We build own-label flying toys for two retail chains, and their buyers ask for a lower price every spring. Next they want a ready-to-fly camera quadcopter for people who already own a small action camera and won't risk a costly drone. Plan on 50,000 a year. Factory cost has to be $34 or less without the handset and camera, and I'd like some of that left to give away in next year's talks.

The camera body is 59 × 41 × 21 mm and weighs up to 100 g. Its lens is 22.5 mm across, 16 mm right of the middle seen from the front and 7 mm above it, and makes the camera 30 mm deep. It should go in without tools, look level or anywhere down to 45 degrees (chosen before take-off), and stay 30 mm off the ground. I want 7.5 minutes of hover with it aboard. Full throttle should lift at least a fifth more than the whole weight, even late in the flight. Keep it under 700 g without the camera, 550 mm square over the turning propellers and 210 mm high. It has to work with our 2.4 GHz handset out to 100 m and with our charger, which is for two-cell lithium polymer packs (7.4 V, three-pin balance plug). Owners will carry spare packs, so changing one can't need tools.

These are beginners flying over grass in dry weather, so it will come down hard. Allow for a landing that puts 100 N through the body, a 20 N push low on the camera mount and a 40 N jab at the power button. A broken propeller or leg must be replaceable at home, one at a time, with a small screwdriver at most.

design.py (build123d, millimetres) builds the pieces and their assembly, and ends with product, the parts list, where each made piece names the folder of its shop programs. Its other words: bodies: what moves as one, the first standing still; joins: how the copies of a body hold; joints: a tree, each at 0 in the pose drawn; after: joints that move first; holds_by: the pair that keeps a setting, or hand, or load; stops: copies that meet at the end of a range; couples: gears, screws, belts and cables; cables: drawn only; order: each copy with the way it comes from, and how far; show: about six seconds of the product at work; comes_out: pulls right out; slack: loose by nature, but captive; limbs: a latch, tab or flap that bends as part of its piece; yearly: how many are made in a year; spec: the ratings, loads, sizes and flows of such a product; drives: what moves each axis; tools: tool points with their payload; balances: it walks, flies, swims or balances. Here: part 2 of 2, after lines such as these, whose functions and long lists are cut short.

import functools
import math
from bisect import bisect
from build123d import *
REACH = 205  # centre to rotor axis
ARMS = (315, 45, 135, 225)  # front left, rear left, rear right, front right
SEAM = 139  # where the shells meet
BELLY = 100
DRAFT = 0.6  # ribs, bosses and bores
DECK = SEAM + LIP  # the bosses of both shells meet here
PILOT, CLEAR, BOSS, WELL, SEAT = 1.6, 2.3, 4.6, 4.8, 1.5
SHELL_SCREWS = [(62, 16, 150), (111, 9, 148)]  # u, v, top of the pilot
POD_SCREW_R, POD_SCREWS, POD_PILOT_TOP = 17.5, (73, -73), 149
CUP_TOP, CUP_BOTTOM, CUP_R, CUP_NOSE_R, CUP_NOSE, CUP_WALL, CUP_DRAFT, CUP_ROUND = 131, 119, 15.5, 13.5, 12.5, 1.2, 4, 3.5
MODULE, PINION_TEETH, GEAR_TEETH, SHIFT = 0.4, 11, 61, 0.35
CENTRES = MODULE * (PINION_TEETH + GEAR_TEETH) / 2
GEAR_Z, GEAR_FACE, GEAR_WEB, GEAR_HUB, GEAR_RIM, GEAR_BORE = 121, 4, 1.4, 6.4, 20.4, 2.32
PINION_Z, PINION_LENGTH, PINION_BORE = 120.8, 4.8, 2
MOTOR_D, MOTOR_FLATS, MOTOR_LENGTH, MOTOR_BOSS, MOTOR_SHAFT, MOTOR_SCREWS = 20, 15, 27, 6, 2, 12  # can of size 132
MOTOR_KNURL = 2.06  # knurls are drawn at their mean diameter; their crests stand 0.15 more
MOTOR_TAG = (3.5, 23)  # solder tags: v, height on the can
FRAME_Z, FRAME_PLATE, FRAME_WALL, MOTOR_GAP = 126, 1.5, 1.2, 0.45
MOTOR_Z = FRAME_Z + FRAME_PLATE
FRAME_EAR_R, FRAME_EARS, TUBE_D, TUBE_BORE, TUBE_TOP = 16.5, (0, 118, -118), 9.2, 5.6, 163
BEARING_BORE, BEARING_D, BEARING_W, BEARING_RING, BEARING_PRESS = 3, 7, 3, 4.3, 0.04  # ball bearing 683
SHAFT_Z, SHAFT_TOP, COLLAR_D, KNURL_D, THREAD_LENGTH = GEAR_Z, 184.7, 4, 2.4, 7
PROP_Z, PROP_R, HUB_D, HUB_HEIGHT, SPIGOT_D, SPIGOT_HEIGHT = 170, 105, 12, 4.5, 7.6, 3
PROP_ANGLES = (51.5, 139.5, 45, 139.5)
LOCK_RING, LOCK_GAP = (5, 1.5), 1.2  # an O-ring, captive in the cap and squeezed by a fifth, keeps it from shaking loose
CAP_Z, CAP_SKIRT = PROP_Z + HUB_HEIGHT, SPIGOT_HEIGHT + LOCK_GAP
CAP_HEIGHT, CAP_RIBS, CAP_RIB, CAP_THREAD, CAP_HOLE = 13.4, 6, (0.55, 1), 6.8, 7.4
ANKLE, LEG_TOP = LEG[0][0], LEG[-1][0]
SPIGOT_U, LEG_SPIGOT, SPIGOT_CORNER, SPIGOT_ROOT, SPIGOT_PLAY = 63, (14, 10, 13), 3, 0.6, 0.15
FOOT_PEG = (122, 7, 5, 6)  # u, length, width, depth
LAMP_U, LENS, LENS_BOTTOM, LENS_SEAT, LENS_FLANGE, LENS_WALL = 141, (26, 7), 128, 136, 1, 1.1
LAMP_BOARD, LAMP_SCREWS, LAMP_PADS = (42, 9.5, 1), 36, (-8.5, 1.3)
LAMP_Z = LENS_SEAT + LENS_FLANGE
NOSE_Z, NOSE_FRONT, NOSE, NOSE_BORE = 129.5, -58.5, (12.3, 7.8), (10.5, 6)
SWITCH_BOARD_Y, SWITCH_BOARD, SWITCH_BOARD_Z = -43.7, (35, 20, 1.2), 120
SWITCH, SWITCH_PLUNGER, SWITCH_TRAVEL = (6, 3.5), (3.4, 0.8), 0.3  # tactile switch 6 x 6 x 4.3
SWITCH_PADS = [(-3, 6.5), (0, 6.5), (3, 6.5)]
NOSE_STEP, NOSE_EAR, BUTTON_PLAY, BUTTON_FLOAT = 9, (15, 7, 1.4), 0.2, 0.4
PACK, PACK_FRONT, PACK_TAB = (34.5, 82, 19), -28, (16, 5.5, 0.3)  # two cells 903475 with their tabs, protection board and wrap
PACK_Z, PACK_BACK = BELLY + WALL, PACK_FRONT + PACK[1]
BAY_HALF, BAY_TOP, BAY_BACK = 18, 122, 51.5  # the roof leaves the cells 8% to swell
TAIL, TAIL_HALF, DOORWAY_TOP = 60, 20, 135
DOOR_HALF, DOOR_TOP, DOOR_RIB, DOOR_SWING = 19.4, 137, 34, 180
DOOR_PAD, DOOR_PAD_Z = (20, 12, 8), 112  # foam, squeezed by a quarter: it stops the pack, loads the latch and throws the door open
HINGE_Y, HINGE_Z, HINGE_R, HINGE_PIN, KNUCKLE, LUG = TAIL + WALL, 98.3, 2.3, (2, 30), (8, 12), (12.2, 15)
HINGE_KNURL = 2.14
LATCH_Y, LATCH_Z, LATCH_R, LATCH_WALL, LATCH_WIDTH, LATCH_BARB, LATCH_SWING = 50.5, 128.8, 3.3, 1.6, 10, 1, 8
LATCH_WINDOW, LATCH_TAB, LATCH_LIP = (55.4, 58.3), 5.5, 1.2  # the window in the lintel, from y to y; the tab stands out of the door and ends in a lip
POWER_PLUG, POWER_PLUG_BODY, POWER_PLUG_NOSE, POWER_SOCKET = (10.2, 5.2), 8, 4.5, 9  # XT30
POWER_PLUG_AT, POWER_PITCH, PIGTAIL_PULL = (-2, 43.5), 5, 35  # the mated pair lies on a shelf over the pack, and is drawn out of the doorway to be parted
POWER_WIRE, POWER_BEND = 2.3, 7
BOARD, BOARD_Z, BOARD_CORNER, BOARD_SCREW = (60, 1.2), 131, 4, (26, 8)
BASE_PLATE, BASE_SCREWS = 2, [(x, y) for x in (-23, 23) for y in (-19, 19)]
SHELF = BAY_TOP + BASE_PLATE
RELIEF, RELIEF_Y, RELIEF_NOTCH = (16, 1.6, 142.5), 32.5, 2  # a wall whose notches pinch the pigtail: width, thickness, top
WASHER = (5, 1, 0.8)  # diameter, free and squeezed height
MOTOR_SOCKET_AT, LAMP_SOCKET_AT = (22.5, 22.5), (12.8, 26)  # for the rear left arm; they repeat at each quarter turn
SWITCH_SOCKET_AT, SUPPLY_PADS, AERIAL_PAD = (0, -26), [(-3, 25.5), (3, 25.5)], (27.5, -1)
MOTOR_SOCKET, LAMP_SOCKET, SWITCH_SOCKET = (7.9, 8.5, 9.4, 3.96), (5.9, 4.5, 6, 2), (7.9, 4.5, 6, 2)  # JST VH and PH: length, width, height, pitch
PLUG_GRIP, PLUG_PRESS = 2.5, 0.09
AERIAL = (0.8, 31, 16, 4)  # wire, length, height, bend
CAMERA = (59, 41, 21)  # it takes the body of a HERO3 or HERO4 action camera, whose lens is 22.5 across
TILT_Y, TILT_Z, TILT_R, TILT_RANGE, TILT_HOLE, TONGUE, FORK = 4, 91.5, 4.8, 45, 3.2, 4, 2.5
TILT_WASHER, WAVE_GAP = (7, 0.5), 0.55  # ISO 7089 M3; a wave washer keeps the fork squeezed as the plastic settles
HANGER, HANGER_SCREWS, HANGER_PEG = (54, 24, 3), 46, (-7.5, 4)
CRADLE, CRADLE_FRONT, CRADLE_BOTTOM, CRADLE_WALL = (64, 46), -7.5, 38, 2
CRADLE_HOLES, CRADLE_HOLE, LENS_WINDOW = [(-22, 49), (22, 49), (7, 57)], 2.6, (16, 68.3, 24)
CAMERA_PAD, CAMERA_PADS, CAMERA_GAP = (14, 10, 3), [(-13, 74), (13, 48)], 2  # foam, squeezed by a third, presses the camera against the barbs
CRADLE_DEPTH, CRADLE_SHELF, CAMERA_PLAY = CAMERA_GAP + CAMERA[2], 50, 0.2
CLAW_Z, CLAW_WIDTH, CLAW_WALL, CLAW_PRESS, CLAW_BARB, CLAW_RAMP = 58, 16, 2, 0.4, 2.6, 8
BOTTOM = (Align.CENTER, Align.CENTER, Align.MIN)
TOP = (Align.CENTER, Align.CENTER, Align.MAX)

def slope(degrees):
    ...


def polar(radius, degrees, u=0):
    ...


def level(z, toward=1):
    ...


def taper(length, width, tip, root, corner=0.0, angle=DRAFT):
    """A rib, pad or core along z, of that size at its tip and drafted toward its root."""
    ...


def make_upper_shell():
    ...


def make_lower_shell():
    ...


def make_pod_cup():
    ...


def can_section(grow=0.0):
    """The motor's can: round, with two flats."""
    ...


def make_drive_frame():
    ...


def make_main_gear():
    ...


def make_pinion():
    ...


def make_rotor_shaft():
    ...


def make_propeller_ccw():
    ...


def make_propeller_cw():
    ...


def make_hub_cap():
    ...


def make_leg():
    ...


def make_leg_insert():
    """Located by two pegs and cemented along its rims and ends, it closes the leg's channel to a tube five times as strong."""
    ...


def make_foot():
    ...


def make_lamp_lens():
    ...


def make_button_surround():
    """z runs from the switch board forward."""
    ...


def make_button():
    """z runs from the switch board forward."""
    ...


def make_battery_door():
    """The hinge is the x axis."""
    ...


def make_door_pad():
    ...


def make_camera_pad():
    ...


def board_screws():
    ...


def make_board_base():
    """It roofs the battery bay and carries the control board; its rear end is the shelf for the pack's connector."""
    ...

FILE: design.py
def make_camera_hanger():
    """The tilt axis is the x axis."""
    under = BELLY - HANGER[2] - TILT_Z
    with BuildPart() as cheek:
        with BuildSketch(Plane.YZ):
            Circle(TILT_R)
            Polygon((-TILT_R, 0), (TILT_R, 0), (TILT_R + 1.5, under), (-TILT_R - 1.5, under), align=None)
            Circle(TILT_HOLE / 2, mode=Mode.SUBTRACT)
        extrude(amount=FORK, both=True)
        add(taper(FORK - 2 * TILT_R * slope(DRAFT), HANGER[1], -TILT_R, under), mode=Mode.INTERSECT)
    with BuildPart() as hanger:
        with BuildSketch(level(under)):
            with Locations((0, -TILT_Y)):
                RectangleRounded(*HANGER[:2], 6)
                with GridLocations(HANGER_SCREWS, 0, 2, 1):
                    Circle(CLEAR / 2, mode=Mode.SUBTRACT)
                with Locations((0, HANGER_PEG[0])):
                    Circle(HANGER_PEG[1] / 2 + 0.05, mode=Mode.SUBTRACT)
        extrude(amount=HANGER[2])
        for s in (1, -1):
            with Locations((s * (TONGUE + FORK) / 2, 0)):
                add(cheek.part)
    return hanger.part


def claw_outline():
    """A claw from above, from its root round its barb and back."""
    face, outside = CRADLE_FRONT - TILT_Y + CRADLE_WALL, CRADLE[0] / 2
    back, grip, root = face + CRADLE_DEPTH, CAMERA[0] / 2 - CLAW_PRESS, outside - CLAW_WALL
    return [(outside, face), (grip + CLAW_WALL - 0.2, back), (grip + CLAW_WALL - 0.3, back + CLAW_RAMP), (grip + 0.8, back + CLAW_RAMP), (grip - CLAW_BARB, back + 0.8),
            (grip - CLAW_BARB, back), (grip, back), (root, face + 1), (root - 0.4, face)]


def make_camera_cradle():
    """The tilt axis is the x axis. The camera slides in from behind, lens first, between floor and bridge, until two claws snap in behind it; two thumbs spread them to free it."""
    width, height = CRADLE
    front, middle = Plane.XZ.offset(TILT_Y - CRADLE_FRONT), CRADLE_BOTTOM + height / 2 - TILT_Z
    face, top, stop = CRADLE_FRONT - TILT_Y + CRADLE_WALL, middle + height / 2, BELLY - HANGER[2] - TILT_Z
    lean = CRADLE_DEPTH * slope(DRAFT)
    with BuildPart() as claw:
        with BuildSketch(level(CLAW_Z - TILT_Z)):
            Polygon(*claw_outline(), align=None)
        extrude(amount=CLAW_WIDTH, both=True)
        with Locations(front):
            with Locations((0, CLAW_Z - TILT_Z)):
                add(taper(2 * width, CLAW_WIDTH, -CRADLE_WALL - CRADLE_DEPTH - CLAW_RAMP, -CRADLE_WALL), mode=Mode.INTERSECT)
    with BuildPart() as cradle:
        with BuildSketch(front):
            with Locations((0, middle)):
                RectangleRounded(width, height, 1)
            with Locations(*[(x, z - TILT_Z) for x, z in CRADLE_HOLES]):
                Circle(CRADLE_HOLE / 2, mode=Mode.SUBTRACT)
            with Locations((LENS_WINDOW[0], LENS_WINDOW[1] - TILT_Z)):
                Circle(LENS_WINDOW[2] / 2, mode=Mode.SUBTRACT)
        extrude(amount=-CRADLE_WALL)
        thick = (height - CAMERA[1] - CAMERA_PLAY) / 2
        with Locations(front):  # floor and bridge
            with Locations(*[(0, middle + s * (height - thick) / 2) for s in (1, -1)]):
                add(taper(CRADLE_SHELF, thick - 2 * lean, -CRADLE_WALL - CRADLE_DEPTH, -CRADLE_WALL))
        chamfer(cradle.edges().group_by(Axis.Y)[-1].filter_by(Axis.X).sort_by(Axis.Z)[1:3], 0.8)
        add([claw.part, mirror(claw.part, Plane.YZ, mode=Mode.PRIVATE)])
        with BuildSketch(Plane.YZ):  # the tongue; its two flats stop on the hanger
            with BuildLine():
                heel = polar(stop * math.sqrt(2), 45 - TILT_RANGE)
                crown = CenterArc((0, 0), stop, 90 - TILT_RANGE, TILT_RANGE)
                Polyline(crown @ 1, (-stop, stop), (face - CRADLE_WALL + 0.1, top - 0.8), (heel[0], top - 0.8), heel, crown @ 0)
            make_face()
        extrude(amount=TONGUE / 2 - 0.15, both=True)
        Cylinder(TILT_R - 1, TONGUE, rotation=(0, 90, 0))  # the fork grips this hub
        Cylinder(TILT_HOLE / 2, TONGUE, rotation=(0, 90, 0), mode=Mode.SUBTRACT)
    return cradle.part


def make_control_board():
    with BuildPart() as board:
        with BuildSketch():
            RectangleRounded(BOARD[0], BOARD[0], BOARD_CORNER)
            with Locations(*board_screws()):
                Circle(1.1, mode=Mode.SUBTRACT)
        extrude(amount=BOARD[1])
    return board.part


def make_lamp_board():
    with BuildPart() as board:
        with BuildSketch():
            RectangleRounded(*LAMP_BOARD[:2], 2)
            with GridLocations(LAMP_SCREWS, 0, 2, 1):
                Circle(1.1, mode=Mode.SUBTRACT)
        extrude(amount=LAMP_BOARD[2])
    return board.part


def make_switch_board():
    """The switch stands at the origin."""
    with BuildPart() as board:
        with BuildSketch():
            with Locations((0, SWITCH_BOARD_Z + SWITCH_BOARD[1] / 2 - NOSE_Z)):
                RectangleRounded(*SWITCH_BOARD[:2], 0.5)
        extrude(amount=SWITCH_BOARD[2])
    return board.part


# ---- Bought parts

def make_motor():
    with BuildPart() as motor:
        extrude(can_section(), MOTOR_LENGTH)
        chamfer(motor.edges().group_by(Axis.Z)[-1] + motor.edges().group_by(Axis.Z)[0], 0.5)
        with Locations((0, 0, -FRAME_PLATE)):
            Cylinder(MOTOR_BOSS / 2, MOTOR_LENGTH + 2 * FRAME_PLATE, align=BOTTOM)
            Cylinder(MOTOR_SHAFT / 2 + 0.02, MOTOR_LENGTH + FRAME_PLATE, align=BOTTOM, mode=Mode.SUBTRACT)
        with GridLocations(0, MOTOR_SCREWS, 1, 2):
            Cylinder(1, 3.5, align=BOTTOM, mode=Mode.SUBTRACT)
        with Locations(*[(-MOTOR_FLATS / 2, s * MOTOR_TAG[0], MOTOR_TAG[1]) for s in (1, -1)]):
            Box(4, 1.8, 0.4)
    return motor.part


def make_motor_shaft():
    with BuildPart() as shaft:
        with Locations((0, 0, PINION_Z - MOTOR_Z)):
            Cylinder(MOTOR_SHAFT / 2, MOTOR_Z + MOTOR_LENGTH - PINION_Z, align=BOTTOM)
            Cylinder(MOTOR_KNURL / 2, PINION_LENGTH - 0.3, align=BOTTOM)
        chamfer(shaft.edges().sort_by(Axis.Z)[0], 0.2)
    return shaft.part


def ring(outside, bore, height):
    with BuildPart() as part:
        Cylinder(outside / 2, height, align=BOTTOM)
        Hole(bore / 2)
    return part.part


def make_bearing_outer():
    with BuildPart() as outer:
        add(ring(BEARING_D, BEARING_RING + 0.1, BEARING_W))
        with Locations((0, 0, 0), (0, 0, BEARING_W)):  # the shields lie below the faces
            Cylinder(BEARING_D / 2 - 0.6, 0.6, mode=Mode.SUBTRACT)
    return outer.part


def make_bearing_inner():
    return ring(BEARING_RING, BEARING_BORE, BEARING_W)


def make_soft_washer():
    return ring(WASHER[0], CLEAR, WASHER[1])


def make_lock_ring():
    with BuildPart() as o_ring:
        Torus(sum(LOCK_RING) / 2, LOCK_RING[1] / 2)
    return o_ring.part


def make_hinge_pin():
    with BuildPart() as pin:
        add(dowel(*HINGE_PIN))
        with Locations((0, 0, HINGE_PIN[1])):
            Cylinder(HINGE_KNURL / 2, LUG[1] - LUG[0] - 0.2, align=TOP)
    return pin.part


def dowel(d, length):
    with BuildPart() as pin:
        Cylinder(d / 2, length, align=BOTTOM)
        chamfer(pin.edges().filter_by(GeomType.CIRCLE), d / 10)
    return pin.part


def pan_screw(d, length, head, height, point):
    """The origin is under the head; the recess is a cross."""
    with BuildPart() as screw:
        with BuildSketch(Plane.XZ):
            Polygon((0, -length), (d / 2 - point / 2, -length), (d / 2, point - length), (d / 2, 0), (head / 2, 0), (head / 2, height / 2), (head / 3, height), (0, height), align=None)
        revolve()
        with Locations((0, 0, height)):
            with PolarLocations(0, 2, 0, 180):
                Box(head / 2, d / 5, height, mode=Mode.SUBTRACT)
    return screw.part


def tapping_screw(length):
    return pan_screw(2, length, 3.8, 1.66, 1.6)


def make_lock_nut():
    with BuildPart() as nut:
        with BuildSketch():
            RegularPolygon(5.5 / 2, 6, major_radius=False)
        extrude(amount=2.8)
        Cylinder(2.7, 4, align=BOTTOM)
        Hole(1.5)
    return nut.part


def make_battery():
    with BuildPart() as pack:
        Box(*PACK, align=BOTTOM)
        fillet(pack.edges().filter_by(Axis.Y), 3)
        with Locations((0, (PACK[1] + PACK_TAB[1]) / 2, 1)):  # pull tab
            Box(*PACK_TAB, align=BOTTOM)
    return pack.part


def socket(length, width, height, pitch):
    """A shrouded header with a key on one side."""
    with BuildPart() as header:
        Box(length, width, height, align=BOTTOM)
        with BuildSketch(level(height)):
            Rectangle(length - 1, width - 1)
            with Locations((0, width / 2)):
                Rectangle(pitch, 2)
        extrude(amount=1.5 - height, mode=Mode.SUBTRACT)
    return header.part


def plug(length, width, height, pitch):
    with BuildPart() as housing:
        with BuildSketch(level(1.5)):
            Rectangle(length - 1 + PLUG_PRESS, width - 1 + PLUG_PRESS)
            with Locations((0, width / 2 - 0.5)):
                Rectangle(pitch, 1)
        extrude(amount=height - 1.5)
        with Locations((0, 0, height)):
            Box(length, width - 1, PLUG_GRIP, align=BOTTOM)
    return housing.part


def xt30_nose(grip=0.0):
    with BuildSketch() as nose:
        Rectangle(POWER_PLUG[0] - 1.6 + grip, POWER_PLUG[1] - 1.6 + grip)
        chamfer(nose.vertices().group_by(Axis.X)[0], 1)
    return nose.sketch


def make_power_socket():
    with BuildPart() as xt30:
        Box(*POWER_PLUG, POWER_SOCKET, align=BOTTOM)
        extrude(xt30_nose(), POWER_PLUG_NOSE, mode=Mode.SUBTRACT)
    return xt30.part


def make_power_plug():
    with BuildPart() as xt30:
        Box(*POWER_PLUG, POWER_PLUG_BODY, align=TOP)
        extrude(xt30_nose(PLUG_PRESS), POWER_PLUG_NOSE)
    return xt30.part


def make_aerial():
    d, length, height, bend = AERIAL
    with BuildPart() as aerial:
        with BuildLine(Plane.XZ):
            FilletPolyline((0, 0), (0, height), (height - length - bend * (2 - math.pi / 2), height), radius=bend)
        with BuildSketch():
            Circle(d / 2)
        sweep()
    return aerial.part


def make_switch():
    with BuildPart() as switch:
        Box(SWITCH[0], SWITCH[0], SWITCH[1], align=BOTTOM)
        with Locations((0, 0, SWITCH[1])):
            Hole(SWITCH_PLUNGER[0] / 2 + 0.05, 1.5 + SWITCH_TRAVEL)
    return switch.part


def make_switch_plunger():
    with BuildPart() as plunger:
        with Locations((0, 0, SWITCH[1] - 1.5)):
            Cylinder(SWITCH_PLUNGER[0] / 2, 1.5 + SWITCH_PLUNGER[1], align=BOTTOM)
    return plunger.part


# ---- Places
ARM_AT = [Rot(0, 0, a) for a in ARMS]
POD_AT = [arm * Pos(REACH, 0) for arm in ARM_AT]
PROP_AT = [pod * Rot(0, 0, angle - a) for pod, a, angle in zip(POD_AT, ARMS, PROP_ANGLES)]
MOTOR_AT = [pod * Pos(-CENTRES, 0) for pod in POD_AT]
QUARTER_AT = [Rot(0, 0, a - 45) * Pos(0, 0, BOARD_Z + BOARD[1]) for a in ARMS]
NOSE_AT = Pos(0, SWITCH_BOARD_Y, NOSE_Z) * Rot(90, 0, 0)
TILT_AT = Pos(0, TILT_Y, TILT_Z)
FORK_AT = [TILT_AT * Pos(s * (TONGUE / 2 + FORK), 0) * Rot(0, s * 90, 0) for s in (1, -1)]
UPWARD, FORWARD, BACKWARD = Rot(180, 0, 0), Rot(90, 0, 0), Rot(-90, 0, 0)
CONNECTOR_AT = Pos(*POWER_PLUG_AT, SHELF + POWER_PLUG[0] / 2) * Rot(0, -90, 0)

if __name__ == "__main__":
    cup, frame, gear, pinion, shaft, cap = make_pod_cup(), make_drive_frame(), make_main_gear(), make_pinion(), make_rotor_shaft(), make_hub_cap()
    cw, ccw, leg, insert, foot = make_propeller_cw(), make_propeller_ccw(), make_leg(), make_leg_insert(), make_foot()
    lens, lamp_board, washer, lock_ring = make_lamp_lens(), make_lamp_board(), make_soft_washer(), make_lock_ring()
    tilt_washer = ring(TILT_WASHER[0], TILT_HOLE, TILT_WASHER[1])
    motor, motor_shaft, outer, inner = make_motor(), make_motor_shaft(), make_bearing_outer(), make_bearing_inner()
    motor_socket, motor_plug, lamp_socket, lamp_plug = socket(*MOTOR_SOCKET), plug(*MOTOR_SOCKET), socket(*LAMP_SOCKET), plug(*LAMP_SOCKET)
    short, medium, long, m2, camera_pad = tapping_screw(6), tapping_screw(8), tapping_screw(16), pan_screw(2, 4, 4, 1.6, 0.25), make_camera_pad()
    bearings = [pod * Pos(0, 0, z) for pod in POD_AT for z in (FRAME_Z, TUBE_TOP - BEARING_W)]
    assembly = Compound(children=[
        Location() * make_lower_shell(),  # Lower shell-1
        Location() * make_upper_shell(),  # Upper shell-1
        *[pod * Pos(0, 0, CUP_BOTTOM) * cup for pod in POD_AT],  # Pod cup
        *[pod * Pos(0, 0, FRAME_Z) * frame for pod in POD_AT],  # Drive frame
        *[at * outer for at in bearings],  # Bearing outer ring
        *[at * inner for at in bearings],  # Bearing inner ring
        *[at * Pos(0, 0, SHAFT_Z) * shaft for at in PROP_AT],  # Rotor shaft
        *[pod * Pos(0, 0, GEAR_Z) * gear for pod in POD_AT],  # Main gear
        *[at * Pos(0, 0, MOTOR_Z) * motor for at in MOTOR_AT],  # Motor
        *[at * Pos(0, 0, MOTOR_Z) * motor_shaft for at in MOTOR_AT],  # Motor shaft
        *[at * Pos(0, 0, PINION_Z) * pinion for at in MOTOR_AT],  # Pinion
        *[at * Pos(0, s * MOTOR_SCREWS / 2, FRAME_Z) * UPWARD * m2 for at in MOTOR_AT for s in (1, -1)],  # Motor screw
        *[pod * Pos(*polar(FRAME_EAR_R, a), DECK + FRAME_PLATE) * short for pod in POD_AT for a in FRAME_EARS],  # Frame screw
        *[at * Pos(0, 0, PROP_Z) * cw for at in PROP_AT[::2]],  # Propeller CW
        *[at * Pos(0, 0, PROP_Z) * ccw for at in PROP_AT[1::2]],  # Propeller CCW
        *[pod * Pos(0, 0, CAP_Z + CAP_SKIRT - LOCK_GAP / 2) * lock_ring for pod in POD_AT],  # Lock ring
        *[at * Pos(0, 0, CAP_Z) * cap for at in PROP_AT],  # Hub cap
        *[arm * leg for arm in ARM_AT],  # Leg
        *[arm * insert for arm in ARM_AT],  # Leg insert
        *[arm * Pos(FOOT_PEG[0], 0) * foot for arm in ARM_AT],  # Foot
        *[arm * Pos(SPIGOT_U, 0, LEG_TOP + LEG_SPIGOT[2] - SEAT) * UPWARD * medium for arm in ARM_AT],  # Leg screw
        *[arm * Pos(u, s * v, DECK - SEAT) * UPWARD * medium for arm in ARM_AT for u, v, _ in SHELL_SCREWS for s in (1, -1)],  # Shell screw
        *[pod * Pos(*polar(POD_SCREW_R, a), CUP_TOP - CUP_WALL) * UPWARD * long for pod in POD_AT for a in POD_SCREWS],  # Pod screw
        *[arm * Pos(LAMP_U, 0, LENS_BOTTOM) * lens for arm in ARM_AT],  # Lamp lens
        *[arm * Pos(LAMP_U, 0, LAMP_Z + LAMP_BOARD[2]) * UPWARD * lamp_board for arm in ARM_AT],  # Lamp board
        *[arm * Pos(LAMP_U + s * LAMP_SCREWS / 2, 0, LAMP_Z + LAMP_BOARD[2]) * short for arm in ARM_AT for s in (1, -1)],  # Lamp screw
        NOSE_AT * make_button_surround(),  # Button surround-1
        NOSE_AT * make_button(),  # Button-1
        NOSE_AT * Pos(0, 0, -SWITCH_BOARD[2]) * make_switch_board(),  # Switch board-1
        NOSE_AT * make_switch(),  # Power switch-1
        NOSE_AT * make_switch_plunger(),  # Switch plunger-1
        Pos(0, 0, BAY_TOP) * make_board_base(),  # Board base-1
        *[Pos(x, y, SHELF) * medium for x, y in BASE_SCREWS],  # Base screw
        *[Pos(at) * Pos(0, 0, BOARD_Z - (WASHER[1] + WASHER[2]) / 2) * washer for at in board_screws()],  # Soft washer
        Pos(0, 0, BOARD_Z) * make_control_board(),  # Control board-1
        *[Pos(at) * Pos(0, 0, BOARD_Z + BOARD[1]) * medium for at in board_screws()],  # Board screw
        *[at * Pos(*MOTOR_SOCKET_AT) * motor_socket for at in QUARTER_AT],  # Motor socket
        *[at * Pos(*MOTOR_SOCKET_AT) * motor_plug for at in QUARTER_AT],  # Motor plug
        *[at * Pos(*LAMP_SOCKET_AT) * lamp_socket for at in QUARTER_AT],  # Lamp socket
        *[at * Pos(*LAMP_SOCKET_AT) * lamp_plug for at in QUARTER_AT],  # Lamp plug
        Pos(*SWITCH_SOCKET_AT, BOARD_Z + BOARD[1]) * socket(*SWITCH_SOCKET),  # Switch socket-1
        Pos(*SWITCH_SOCKET_AT, BOARD_Z + BOARD[1]) * plug(*SWITCH_SOCKET),  # Switch plug-1
        Pos(*AERIAL_PAD, BOARD_Z + BOARD[1]) * make_aerial(),  # Aerial-1
        CONNECTOR_AT * make_power_socket(),  # Power socket-1
        CONNECTOR_AT * make_power_plug(),  # Power plug-1
        Pos(0, PACK_FRONT + PACK[1] / 2, PACK_Z) * make_battery(),  # Battery-1
        Pos(0, HINGE_Y, HINGE_Z) * make_battery_door(),  # Battery door-1
        Pos(0, TAIL, DOOR_PAD_Z) * FORWARD * make_door_pad(),  # Door pad-1
        Pos(-HINGE_PIN[1] / 2, HINGE_Y, HINGE_Z) * Rot(0, 90, 0) * make_hinge_pin(),  # Hinge pin-1
        TILT_AT * make_camera_hanger(),  # Camera hanger-1
        *[Pos(s * HANGER_SCREWS / 2, 0, BELLY - HANGER[2]) * UPWARD * medium for s in (1, -1)],  # Hanger screw
        TILT_AT * make_camera_cradle(),  # Camera cradle-1
        *[Pos(x, CRADLE_FRONT + CRADLE_WALL, z) * BACKWARD * camera_pad for x, z in CAMERA_PADS],  # Camera pad
        *[at * tilt_washer for at in FORK_AT],  # Tilt washer
        FORK_AT[0] * Pos(0, 0, TILT_WASHER[1]) * tilt_washer,  # Wave washer-1
        FORK_AT[0] * Pos(0, 0, TILT_WASHER[1] + WAVE_GAP) * pan_screw(3, 16, 5.6, 2.4, 0.3),  # Tilt screw-1
        FORK_AT[1] * Pos(0, 0, TILT_WASHER[1]) * make_lock_nut(),  # Tilt nut-1
    ])


def copies(name, count=4):
    return [f"{name}-{k + 1}" for k in range(count)]


def point(at, *xyz):
    return [round(v, 3) for v in (at * Pos(*xyz)).position]


def lead(d, colour, *marks, bodies=()):
    """A wire through marks (place, point, direction), which are on the frame unless their bodies are named."""
    through = [[body, point(at, *xyz), point(Rot(at.orientation), *Vector(way).normalized())] for body, (at, xyz, way) in zip(bodies or ["frame"] * len(marks), marks)]
    return {"d": d, "finish": f"{colour} plastic", "through": through}


UP, DOWN, OUT, HERE = (0, 0, 1), (0, 0, -1), (1, 0, 0), Location()


def arm_leads(arm, quarter, spin):
    """The motor pair (22 AWG) and the lamp pair (28 AWG) of one arm. The motor's pair crosses over where the rotor turns clockwise."""
    leads, tag = [], REACH - CENTRES - MOTOR_FLATS / 2 - 1.5
    for s, colour, lamp_colour in ((1, "red", "yellow"), (-1, "blue", "black")):
        side = s * spin
        leads.append(lead(1.4, colour, (quarter, (MOTOR_SOCKET_AT[0] - s * MOTOR_SOCKET[3] / 2, MOTOR_SOCKET_AT[1], MOTOR_SOCKET[2] + PLUG_GRIP), UP),
                          (arm, (39 - s * 1.4, s * 1.4, 151 + s), OUT), (arm, (62, side, 146 + s), (1, 0, -0.25)), (arm, (111, side, 142), OUT), (arm, (160, side, 142), OUT),
                          (arm, (172, side * 2.2, 146), (1, side * 0.15, 0.7)), (arm, (tag, side * MOTOR_TAG[0], MOTOR_Z + MOTOR_TAG[1]), OUT)))
        leads.append(lead(0.9, lamp_colour, (quarter, (LAMP_SOCKET_AT[0] - s * LAMP_SOCKET[3] / 2, LAMP_SOCKET_AT[1], LAMP_SOCKET[2] + PLUG_GRIP), UP),
                          (arm, (33, 9 + s * 0.7, 146), OUT), (arm, (62, 5 + s * 0.6, 139), (1, -0.15, -0.15)), (arm, (111, 3.3 + s * 0.6, 137), OUT),
                          (arm, (LAMP_U + LAMP_PADS[0] - 4.5, 2.8 + s * 0.6, 142.5), OUT),
                          (arm, (LAMP_U + LAMP_PADS[0], s * LAMP_PADS[1], LAMP_Z + LAMP_BOARD[2]), DOWN)))
    return leads


def body_leads():
    """The pack's pair and the board's pigtail (18 AWG, silicone), whose loop pays out through the doorway; and the switch board's three wires."""
    top, (x, y), leads = BOARD_Z + BOARD[1], POWER_PLUG_AT, []
    for s, pad, colour in zip((-1, 1), SUPPLY_PADS, ("black", "red")):
        cup, lane, turn = SHELF + (POWER_PLUG[0] + s * POWER_PITCH) / 2, RELIEF_Y + POWER_BEND + 1.5 * (1 + s), -BAY_HALF - 3
        crest, riser = max(cup + 2 * POWER_BEND, top + POWER_BEND + 2), BAY_HALF - 3.7 + 1.3 * s
        leads.append(lead(POWER_WIRE, colour, (HERE, (x + POWER_PLUG_BODY, y, cup), OUT), (HERE, (riser - 1, y + 6.5, cup - 0.5), (0.4, 1, -0.4)), (HERE, (riser, PACK_BACK + 4.2, cup - 11), DOWN),
                          (HERE, (riser, PACK_BACK, PACK_Z + 4.5), (0, -1, -1)), bodies=("plug", "pack", "pack", "pack")))
        leads.append(lead(POWER_WIRE, colour, (HERE, (*pad, top), UP), (HERE, (pad[0], RELIEF_Y, top + POWER_BEND), (0, 1, 0)), (HERE, (pad[0] - lane + RELIEF_Y, lane, (top + POWER_BEND + crest) / 2), (-1, 0, 0.25)),
                          (HERE, (turn, lane, crest), (-1, 0, 0)), (HERE, (turn - POWER_BEND - 0.5, lane + 0.8, (crest + cup) / 2), DOWN), (HERE, (turn, y, cup), OUT),
                          (HERE, (x - POWER_SOCKET, y, cup), OUT), bodies=["frame"] * 6 + ["pigtail"]))
    for k, (pad, colour) in enumerate(zip(SWITCH_PADS, ("black", "white", "red"))):
        x, y = SWITCH_SOCKET_AT[0] + (k - 1) * SWITCH_SOCKET[3], SWITCH_SOCKET_AT[1]
        leads.append(lead(0.9, colour, (HERE, (x, y, top + SWITCH_SOCKET[2] + PLUG_GRIP), UP), (HERE, (x, y - 5, top + 13.5), (0, -1, 0)), (HERE, (pad[0], y - 11, top + 7.5), DOWN),
                          (HERE, (pad[0], SWITCH_BOARD_Y + SWITCH_BOARD[2], NOSE_Z + pad[1]), (0, -1, 0))))
    return leads


def put(names, way=UP, travel=50):
    return {"put": [names] if isinstance(names, str) else names, "from": list(way), "travel": travel}


def built_aside(name, first, *steps):
    return {"group": name, "steps": [{"put": first}, *steps]}


def drive_unit(k):
    """The steps that build drive k on the bench."""
    bearing = lambda n: [f"Bearing outer ring-{n}", f"Bearing inner ring-{n}"]
    return built_aside(f"drive {k}", [f"Drive frame-{k}"], put(bearing(2 * k - 1), DOWN, 10), put(bearing(2 * k), UP, 10), put(f"Rotor shaft-{k}"), put(f"Main gear-{k}", DOWN, 12),
                       built_aside(f"motor {k}", [f"Motor-{k}", f"Motor shaft-{k}"], put(f"Pinion-{k}", DOWN, 10)), put(f"@motor {k}"),
                       put([f"Motor screw-{2 * k - 1}", f"Motor screw-{2 * k}"], DOWN, 15))


def made(folder, material, finish, **more):
    return {"folder": folder, "material": material, "finish": finish, **more}


def bought(name, finish, material, grams, **more):
    return {"bought": name, "finish": finish, "material": material, "grams": grams, **more}


BLACK, BLADE_GREY, ORANGE = "#3e3d42 plastic", "#58575c plastic", "#f07a40 plastic"
MOTOR_NAME, SWITCH_NAME = "brushed DC motor size 132, 7.4 V, 43000 rpm unloaded, 0.25 ohm, 4.3 A, carbon brushes, knurled shaft, suppression capacitor", "tactile switch 6 x 6 x 4.3, 12 V 50 mA"
NUMBERS = (1, 2, 3, 4)
PROPELLERS = ("Propeller CW-1", "Propeller CCW-1", "Propeller CW-2", "Propeller CCW-2")
SPIN = (-1, 1, -1, 1)
REARWARD = (0, 1, 0)
DOOR_OPEN, UNPLUGGED = {"latch": LATCH_SWING, "door": DOOR_SWING}, POWER_PLUG_NOSE + 0.5

product = {
    "name": "Camera quadcopter",
    "yearly": 50000,
    "pieces": {
        "Lower shell": made("lower_shell", "ABS", BLACK),
        "Upper shell": made("upper_shell", "ABS", BLACK),
        "Pod cup": made("pod_cup", "ABS", BLADE_GREY),
        "Drive frame": made("drive_frame", "PA6-GF30", "black plastic"),
        "Rotor shaft": made("rotor_shaft", "stainless steel 304", "stainless steel",
                            threads=[{"male": True, "d": 3, "pitch": 0.5, "from": [0, 0, SHAFT_TOP - SHAFT_Z - THREAD_LENGTH], "to": [0, 0, SHAFT_TOP - SHAFT_Z]}]),
        "Main gear": made("main_gear", "acetal (POM)", "white plastic"),
        "Pinion": made("pinion", "brass C360", "brass"),
        "Propeller CW": made("propeller_cw", "PP", BLADE_GREY),
        "Propeller CCW": made("propeller_ccw", "PP", BLADE_GREY),
        "Hub cap": made("hub_cap", "ABS", "#2e2e32 plastic",
                        threads=[{"male": False, "d": 3, "pitch": 0.5, "from": [0, 0, CAP_SKIRT], "to": [0, 0, CAP_SKIRT + CAP_THREAD]}]),
        "Leg": made("leg", "ABS", BLACK),
        "Leg insert": made("leg_insert", "ABS", ORANGE),
        "Foot": made("foot", "TPE", "#303032 plastic"),
        "Lamp lens": made("lamp_lens", "PC", "clear"),
        "Lamp board": made("lamp_board", "FR4", "green"),
        "Button surround": made("button_surround", "ABS", ORANGE),
        "Button": made("button", "PC", "#aaa4a0 plastic"),
        "Switch board": made("switch_board", "FR4", "green"),
        "Board base": made("board_base", "ABS", BLACK),
        "Control board": made("control_board", "FR4", "green"),
        "Battery door": made("battery_door", "ABS", BLACK),
        "Door pad": made("door_pad", "foam", "dark grey foam"),
        "Camera pad": made("camera_pad", "foam", "dark grey foam"),
        "Camera hanger": made("camera_hanger", "ABS", BLACK),
        "Camera cradle": made("camera_cradle", "ABS", BLACK),
        "Motor": bought(MOTOR_NAME, "zinc steel", "steel", 25,
                        threads=[{"male": False, "d": 2, "pitch": 0.4, "from": [0, s * MOTOR_SCREWS / 2, 0], "to": [0, s * MOTOR_SCREWS / 2, 3.5]} for s in (1, -1)]),
        "Motor shaft": bought(MOTOR_NAME, "steel", "steel", 0.8),
        "Bearing outer ring": {"bought": "BEARING 683"},
        "Bearing inner ring": {"bought": "BEARING 683"},
        # The pack's three-pin balance lead, by which it is charged, is not drawn
        "Battery": bought("lithium polymer pack 7.4 V 2000 mAh 25C, with protection, thermistor, balance lead and pull tab", "silver plastic", "lithium polymer", 105),
        "Power socket": bought("XT30 socket 15 A, 30 A peak", "yellow plastic", "PA6", 1),
        "Power plug": bought("XT30 plug 15 A, 30 A peak", "yellow plastic", "PA6", 1),
        "Motor socket": bought("JST VH header, 2 pins, 10 A", "white plastic", "PA6", 0.6),
        "Motor plug": bought("JST VH plug, 2 pins, 10 A", "white plastic", "PA6", 0.6),
        "Lamp socket": bought("JST PH header, 2 pins, 2 A", "white plastic", "PA6", 0.15),
        "Lamp plug": bought("JST PH plug, 2 pins, 2 A", "white plastic", "PA6", 0.15),
        "Switch socket": bought("JST PH header, 3 pins, 2 A", "white plastic", "PA6", 0.2),
        "Switch plug": bought("JST PH plug, 3 pins, 2 A", "white plastic", "PA6", 0.2),
        "Aerial": bought("quarter-wave wire aerial for 2.4 GHz, 31 mm", "grey plastic", "copper", 0.1),
        "Power switch": bought(SWITCH_NAME, "black plastic", "PA6", 0.2),
        "Switch plunger": bought(SWITCH_NAME, "black plastic", "PA6", 0.05),
        "Soft washer": bought("silicone washer 2.3 x 5 x 1", "grey rubber", "silicone", 0.02),
        "Hinge pin": bought(f"hinge pin {HINGE_PIN[0]} x {HINGE_PIN[1]}, knurled at one end", "stainless steel", "stainless steel", 0.7),
        "Lock ring": {"bought": f"ORING {LOCK_RING[0]}x{LOCK_RING[1]}"},
        "Motor screw": {"bought": "ISO7045 M2x4"},  # bought with a nylon locking patch
        "Tilt screw": {"bought": "ISO7045 M3x16"},
        "Tilt washer": {"bought": "ISO7089 M3"},
        "Wave washer": {"bought": "DIN137 M3"},
        "Tilt nut": {"bought": "ISO10511 M3"},
        **{name: {"bought": "TAPPING 2x6"} for name in ("Frame screw", "Lamp screw")},
        **{name: {"bought": "TAPPING 2x8"} for name in ("Shell screw", "Leg screw", "Base screw", "Board screw", "Hanger screw")},
        "Pod screw": {"bought": "TAPPING 2x16"},
    },
    "bodies": {
        "frame": ["Lower shell-1"],
        **{f"rotor {k}": [prop, *(f"{name}-{k}" for name in ("Rotor shaft", "Main gear", "Lock ring", "Hub cap")), f"Bearing inner ring-{2 * k - 1}", f"Bearing inner ring-{2 * k}"]
           for k, prop in zip(NUMBERS, PROPELLERS)},
        **{f"armature {k}": [f"Motor shaft-{k}", f"Pinion-{k}"] for k in NUMBERS},
        "button": ["Button-1", "Switch plunger-1"],
        "door": ["Battery door-1", "Door pad-1"],
        "pigtail": ["Power socket-1"],
        "plug": ["Power plug-1"],
        "pack": ["Battery-1"],
        "cradle": ["Camera cradle-1", *copies("Camera pad", 2)],
    },
    "joins": [
        *[[f"{a}-{k}", f"{b}-{k}", "press"] for k in NUMBERS for a, b in (("Pinion", "Motor shaft"), ("Main gear", "Rotor shaft"), ("Foot", "Leg"))],
        *[[f"Leg insert-{k}", f"Leg-{k}", "glue"] for k in NUMBERS],
        # The plugs hold by their contact springs and their own locks, and pull out by hand
        *[[f"{kind} plug-{k}", f"{kind} socket-{k}", "press"] for kind, count in (("Motor", 4), ("Lamp", 4), ("Switch", 1)) for k in NUMBERS[:count]],
        # The inner rings are a push fit between the shaft's collar and the gear
        *[[f"Bearing {side} ring-{n}", f"{seat}-{k}", "press"] for k in NUMBERS for n in (2 * k - 1, 2 * k) for side, seat in (("outer", "Drive frame"), ("inner", "Rotor shaft"))],
        *[[name, "Control board-1", "solder"] for name in (*copies("Motor socket"), *copies("Lamp socket"), "Switch socket-1", "Aerial-1")],
        ["Power switch-1", "Switch board-1", "solder"],
        ["Door pad-1", "Battery door-1", "glue"], *[[pad, "Camera cradle-1", "glue"] for pad in copies("Camera pad", 2)],
        ["Hinge pin-1", "Lower shell-1", "press"],
    ],

    "joints": [
        *[{"name": f"rotor {k}", "type": "hinge", "on": "frame", "moves": f"rotor {k}", "at": point(pod, 0, 0, TUBE_TOP), "axis": [0, 0, 1]} for k, pod in zip(NUMBERS, POD_AT)],
        *[{"name": f"motor {k}", "type": "hinge", "on": "frame", "moves": f"armature {k}", "at": point(at, 0, 0, MOTOR_Z), "axis": [0, 0, 1]} for k, at in zip(NUMBERS, MOTOR_AT)],
        # Below 0 the button floats free of the plunger
        {"name": "button", "type": "slide", "on": "frame", "moves": "button", "at": [0, NOSE_FRONT, NOSE_Z], "axis": [0, 1, 0], "range": [-BUTTON_FLOAT, SWITCH_TRAVEL],
         "holds_by": ["Switch plunger-1", "Power switch-1"]},
        {"name": "door", "type": "hinge", "on": "frame", "moves": "door", "at": [0, HINGE_Y, HINGE_Z], "axis": [-1, 0, 0], "range": [0, DOOR_SWING], "after": {"latch": LATCH_SWING},
         "holds_by": ["Battery door-1", "Lower shell-1"]},
        {"name": "pack", "type": "slide", "on": "frame", "moves": "pack", "at": [0, 0, PACK_Z], "axis": list(REARWARD), "range": [0, TAIL - PACK_FRONT], "comes_out": True,
         "after": DOOR_OPEN},
        # The connector hangs on its wires, by which it is drawn out of the doorway to be parted. The plug holds in the socket by its sprung pins
        {"name": "pigtail", "type": "ball", "on": "frame", "moves": "pigtail", "at": point(CONNECTOR_AT, 0, 0, POWER_SOCKET), "axis": list(OUT), "slack": True},
        {"name": "plug", "type": "slide", "on": "pigtail", "moves": "plug", "at": point(CONNECTOR_AT, 0, 0, 0), "axis": list(OUT), "range": [0, UNPLUGGED], "comes_out": True,
         "after": DOOR_OPEN, "holds_by": ["Power plug-1", "Power socket-1"]},
        {"name": "camera tilt", "type": "hinge", "on": "frame", "moves": "cradle", "at": [0, TILT_Y, TILT_Z], "axis": [1, 0, 0], "range": [0, TILT_RANGE],
         "holds_by": ["Camera hanger-1", "Camera cradle-1"]},
    ],
    "limbs": [{"name": "latch", "of": "Battery door-1",
               "box": [[-LATCH_WIDTH / 2 - 0.5, LATCH_Y - LATCH_R - HINGE_Y - 0.5, LATCH_Z - HINGE_Z], [LATCH_WIDTH / 2 + 0.5, LATCH_TAB + 1, SEAM - HINGE_Z]],
               "at": [0, LATCH_Y - LATCH_R + LATCH_WALL / 2, LATCH_Z], "axis": [-1, 0, 0], "range": [0, LATCH_SWING]}],
    "stops": [
        {"joint": "button", "at": -BUTTON_FLOAT, "between": ["Button-1", "Button surround-1"]},
        {"joint": "button", "at": SWITCH_TRAVEL, "between": ["Switch plunger-1", "Power switch-1"]},
        *[{"joint": "door", "at": at, "between": ["Battery door-1", "Lower shell-1"]} for at in (0, DOOR_SWING)],
        {"joint": "plug", "at": 0, "between": ["Power plug-1", "Power socket-1"]},
        {"joint": "pack", "at": 0, "between": ["Battery-1", "Lower shell-1"]},
        *[{"joint": "camera tilt", "at": at, "between": ["Camera cradle-1", "Camera hanger-1"]} for at in (0, TILT_RANGE)],
    ],
    "couples": [{"follows": f"motor {k}", "drive": f"rotor {k}", "ratio": -GEAR_TEETH / PINION_TEETH, "between": [f"Pinion-{k}", f"Main gear-{k}"]} for k in NUMBERS],
    # Motor: 1.6 mN m per A, 0.25 ohm (0.33 with transistors, shunt and leads), 0.5 A unloaded; rated 6 mN m at 4.3 A. The mesh multiplies by 61 / 11, less 8%.
    # Propeller: 1.4 N and 0.023 N m at 4400 rpm, both rising with the square of the speed. The craft weighs 5.9 N, and 6.9 N with its camera.
    # Hover with the camera: 1.72 N a rotor, 4900 rpm, 0.028 N m, 4.0 A at 5.5 V, 6 W of heat in a motor. At the rated torque the four rotors lift 7.4 N.
    # Full throttle, with 7.4 V at the pack's terminals: 5950 rpm under load, 0.042 N m, 5.7 A, and 10.3 N in all; with 6.8 V, 9.0 N.
    "drives": [{"joint": f"rotor {k}", "by": [f"Motor-{k}", f"Motor shaft-{k}"], "rated": 0.0305, "peak": 0.042, "speed": 35700, "brake": False} for k in NUMBERS],
    "tools": [{"on": "Camera cradle-1", "at": [0, CRADLE_FRONT + CRADLE_WALL + CAMERA_GAP + CAMERA[2] / 2, CRADLE_BOTTOM + CRADLE[1] / 2], "payload_kg": 0.1}],
    "balances": True,
    # Rails: VBAT, 7.4 V from the pack through the XT30 pair and the 25 A fuse F1, for the flip-flop U5 and the main switch Q5; VSW, 7.4 V behind Q5, 13 A in a hover and 23 A at full throttle;
    # +3V3, 0.1 A from the regulator U4 on VSW, for the controller U1, the inertial sensor U2 and the radio U3 with its aerial.
    # Motors 1 to 4: VSW, transistors Q1 to Q4 with flyback diodes, sockets J2 to J5, the red and blue pairs, 5.7 A each; the pairs of 1 and 3 cross over in their arms.
    # The motors are chopped at 8 kHz, one diagonal half a period after the other; the polymer capacitor C1 on VSW takes their ripple.
    # The shunts R21 to R24 give the controller each motor's current, and it stops all four when one is blocked (over 10 A for 0.2 s).
    # Lamps 1 to 4: VSW and transistor Q7, sockets J6 to J9, the yellow and black pairs. There are no brakes, encoders or fans.
    # Power button: socket J10 and three wires. Each press turns U5 over, which opens or shuts Q5: it cuts the drives' supply without the controller. A pack that is plugged in finds it off.
    "cables": [*(wire for each in zip(ARM_AT, QUARTER_AT, SPIN) for wire in arm_leads(*each)), *body_leads()],
    "order": [
        {"put": ["Lower shell-1"]},
        built_aside("nose", ["Button surround-1"], put("Button-1", REARWARD, 20)),
        {"put": ["@nose"], "path": [[0, 7.4, 0], [0, 0, 30]]},
        built_aside("switch board", ["Switch board-1"], put(["Power switch-1", "Switch plunger-1"], (0, -1, 0), 10)),
        put("@switch board", UP, 30),
        put(copies("Lamp lens")), put(copies("Lamp board")), put(copies("Lamp screw", 8)),
        *[step for k in NUMBERS for step in (drive_unit(k), put(f"@drive {k}"))],
        put(copies("Frame screw", 12)),
        put("Board base-1"), put(copies("Base screw")), put(copies("Soft washer")),
        built_aside("control board", ["Control board-1"], put([*copies("Motor socket"), *copies("Lamp socket"), "Switch socket-1", "Aerial-1"], UP, 15)),
        put("@control board"), put(copies("Board screw")), put([*copies("Motor plug"), *copies("Lamp plug"), "Switch plug-1"], UP, 20),
        put("Upper shell-1", UP, 60), put(copies("Shell screw", 16), DOWN), put(copies("Pod cup"), DOWN, 25), put(copies("Pod screw", 8), DOWN, 30),
        built_aside("connector", ["Power socket-1"], put("Power plug-1", OUT, 10)),  # the pigtail is soldered to the board on the bench, and hangs out of the doorway until now
        put("Battery-1", REARWARD, 95), put("@connector", REARWARD, PIGTAIL_PULL),
        built_aside("door", ["Battery door-1"], put("Door pad-1", (0, -1, 0), 10)), put("@door", REARWARD, 25), put("Hinge pin-1", OUT, 35),
        put(list(PROPELLERS), UP, 25),
        *[step for k in NUMBERS for step in (built_aside(f"cap {k}", [f"Hub cap-{k}"], put(f"Lock ring-{k}", DOWN, 10)), put(f"@cap {k}", UP, 15))],
        *[step for k in NUMBERS for step in (built_aside(f"leg {k}", [f"Leg-{k}"], put(f"Leg insert-{k}", UP, 110), put(f"Foot-{k}", DOWN, 12)), put(f"@leg {k}", DOWN, 30))],
        put(copies("Leg screw"), DOWN),
        put("Camera hanger-1", DOWN, 15), put(copies("Hanger screw", 2), DOWN, 20), put("Camera cradle-1", DOWN, 20), put(copies("Camera pad", 2), REARWARD, 35),
        put("Tilt washer-1", OUT, 10), put("Wave washer-1", OUT, 10), put("Tilt screw-1", OUT, 20), put("Tilt washer-2", (-1, 0, 0), 12), put("Tilt nut-1", (-1, 0, 0), 12),
    ],
    "show": [
        {"move": {"camera tilt": 30}, "seconds": 0.8},
        {"move": {"button": SWITCH_TRAVEL}, "seconds": 0.2},
        {"move": {"button": 0}, "light": True, "seconds": 0.2},
        {"move": {f"rotor {k}": way * 360 for k, way in zip(NUMBERS, SPIN)}, "seconds": 1.2},
        {"move": {f"rotor {k}": way * 3240 for k, way in zip(NUMBERS, SPIN)}, "seconds": 3.6, "steady": True},
    ],
    "spec": {"grams": 600, "volts": 7.4, "watts": 92, "run_hours": 0.125,
             "loads": [{"on": "Lower shell-1", "newtons": 100, "way": list(DOWN), "at": [0, 0, BELLY]},  # a landing at 15 g
                       {"on": "Camera cradle-1", "newtons": 20, "way": [0, -1, 0], "at": [0, CRADLE_FRONT, CRADLE_BOTTOM + 5]},  # a finger against the tilt's stop
                       {"on": "Button-1", "newtons": 40, "way": list(REARWARD), "at": [0, NOSE_FRONT, NOSE_Z]}]},
}
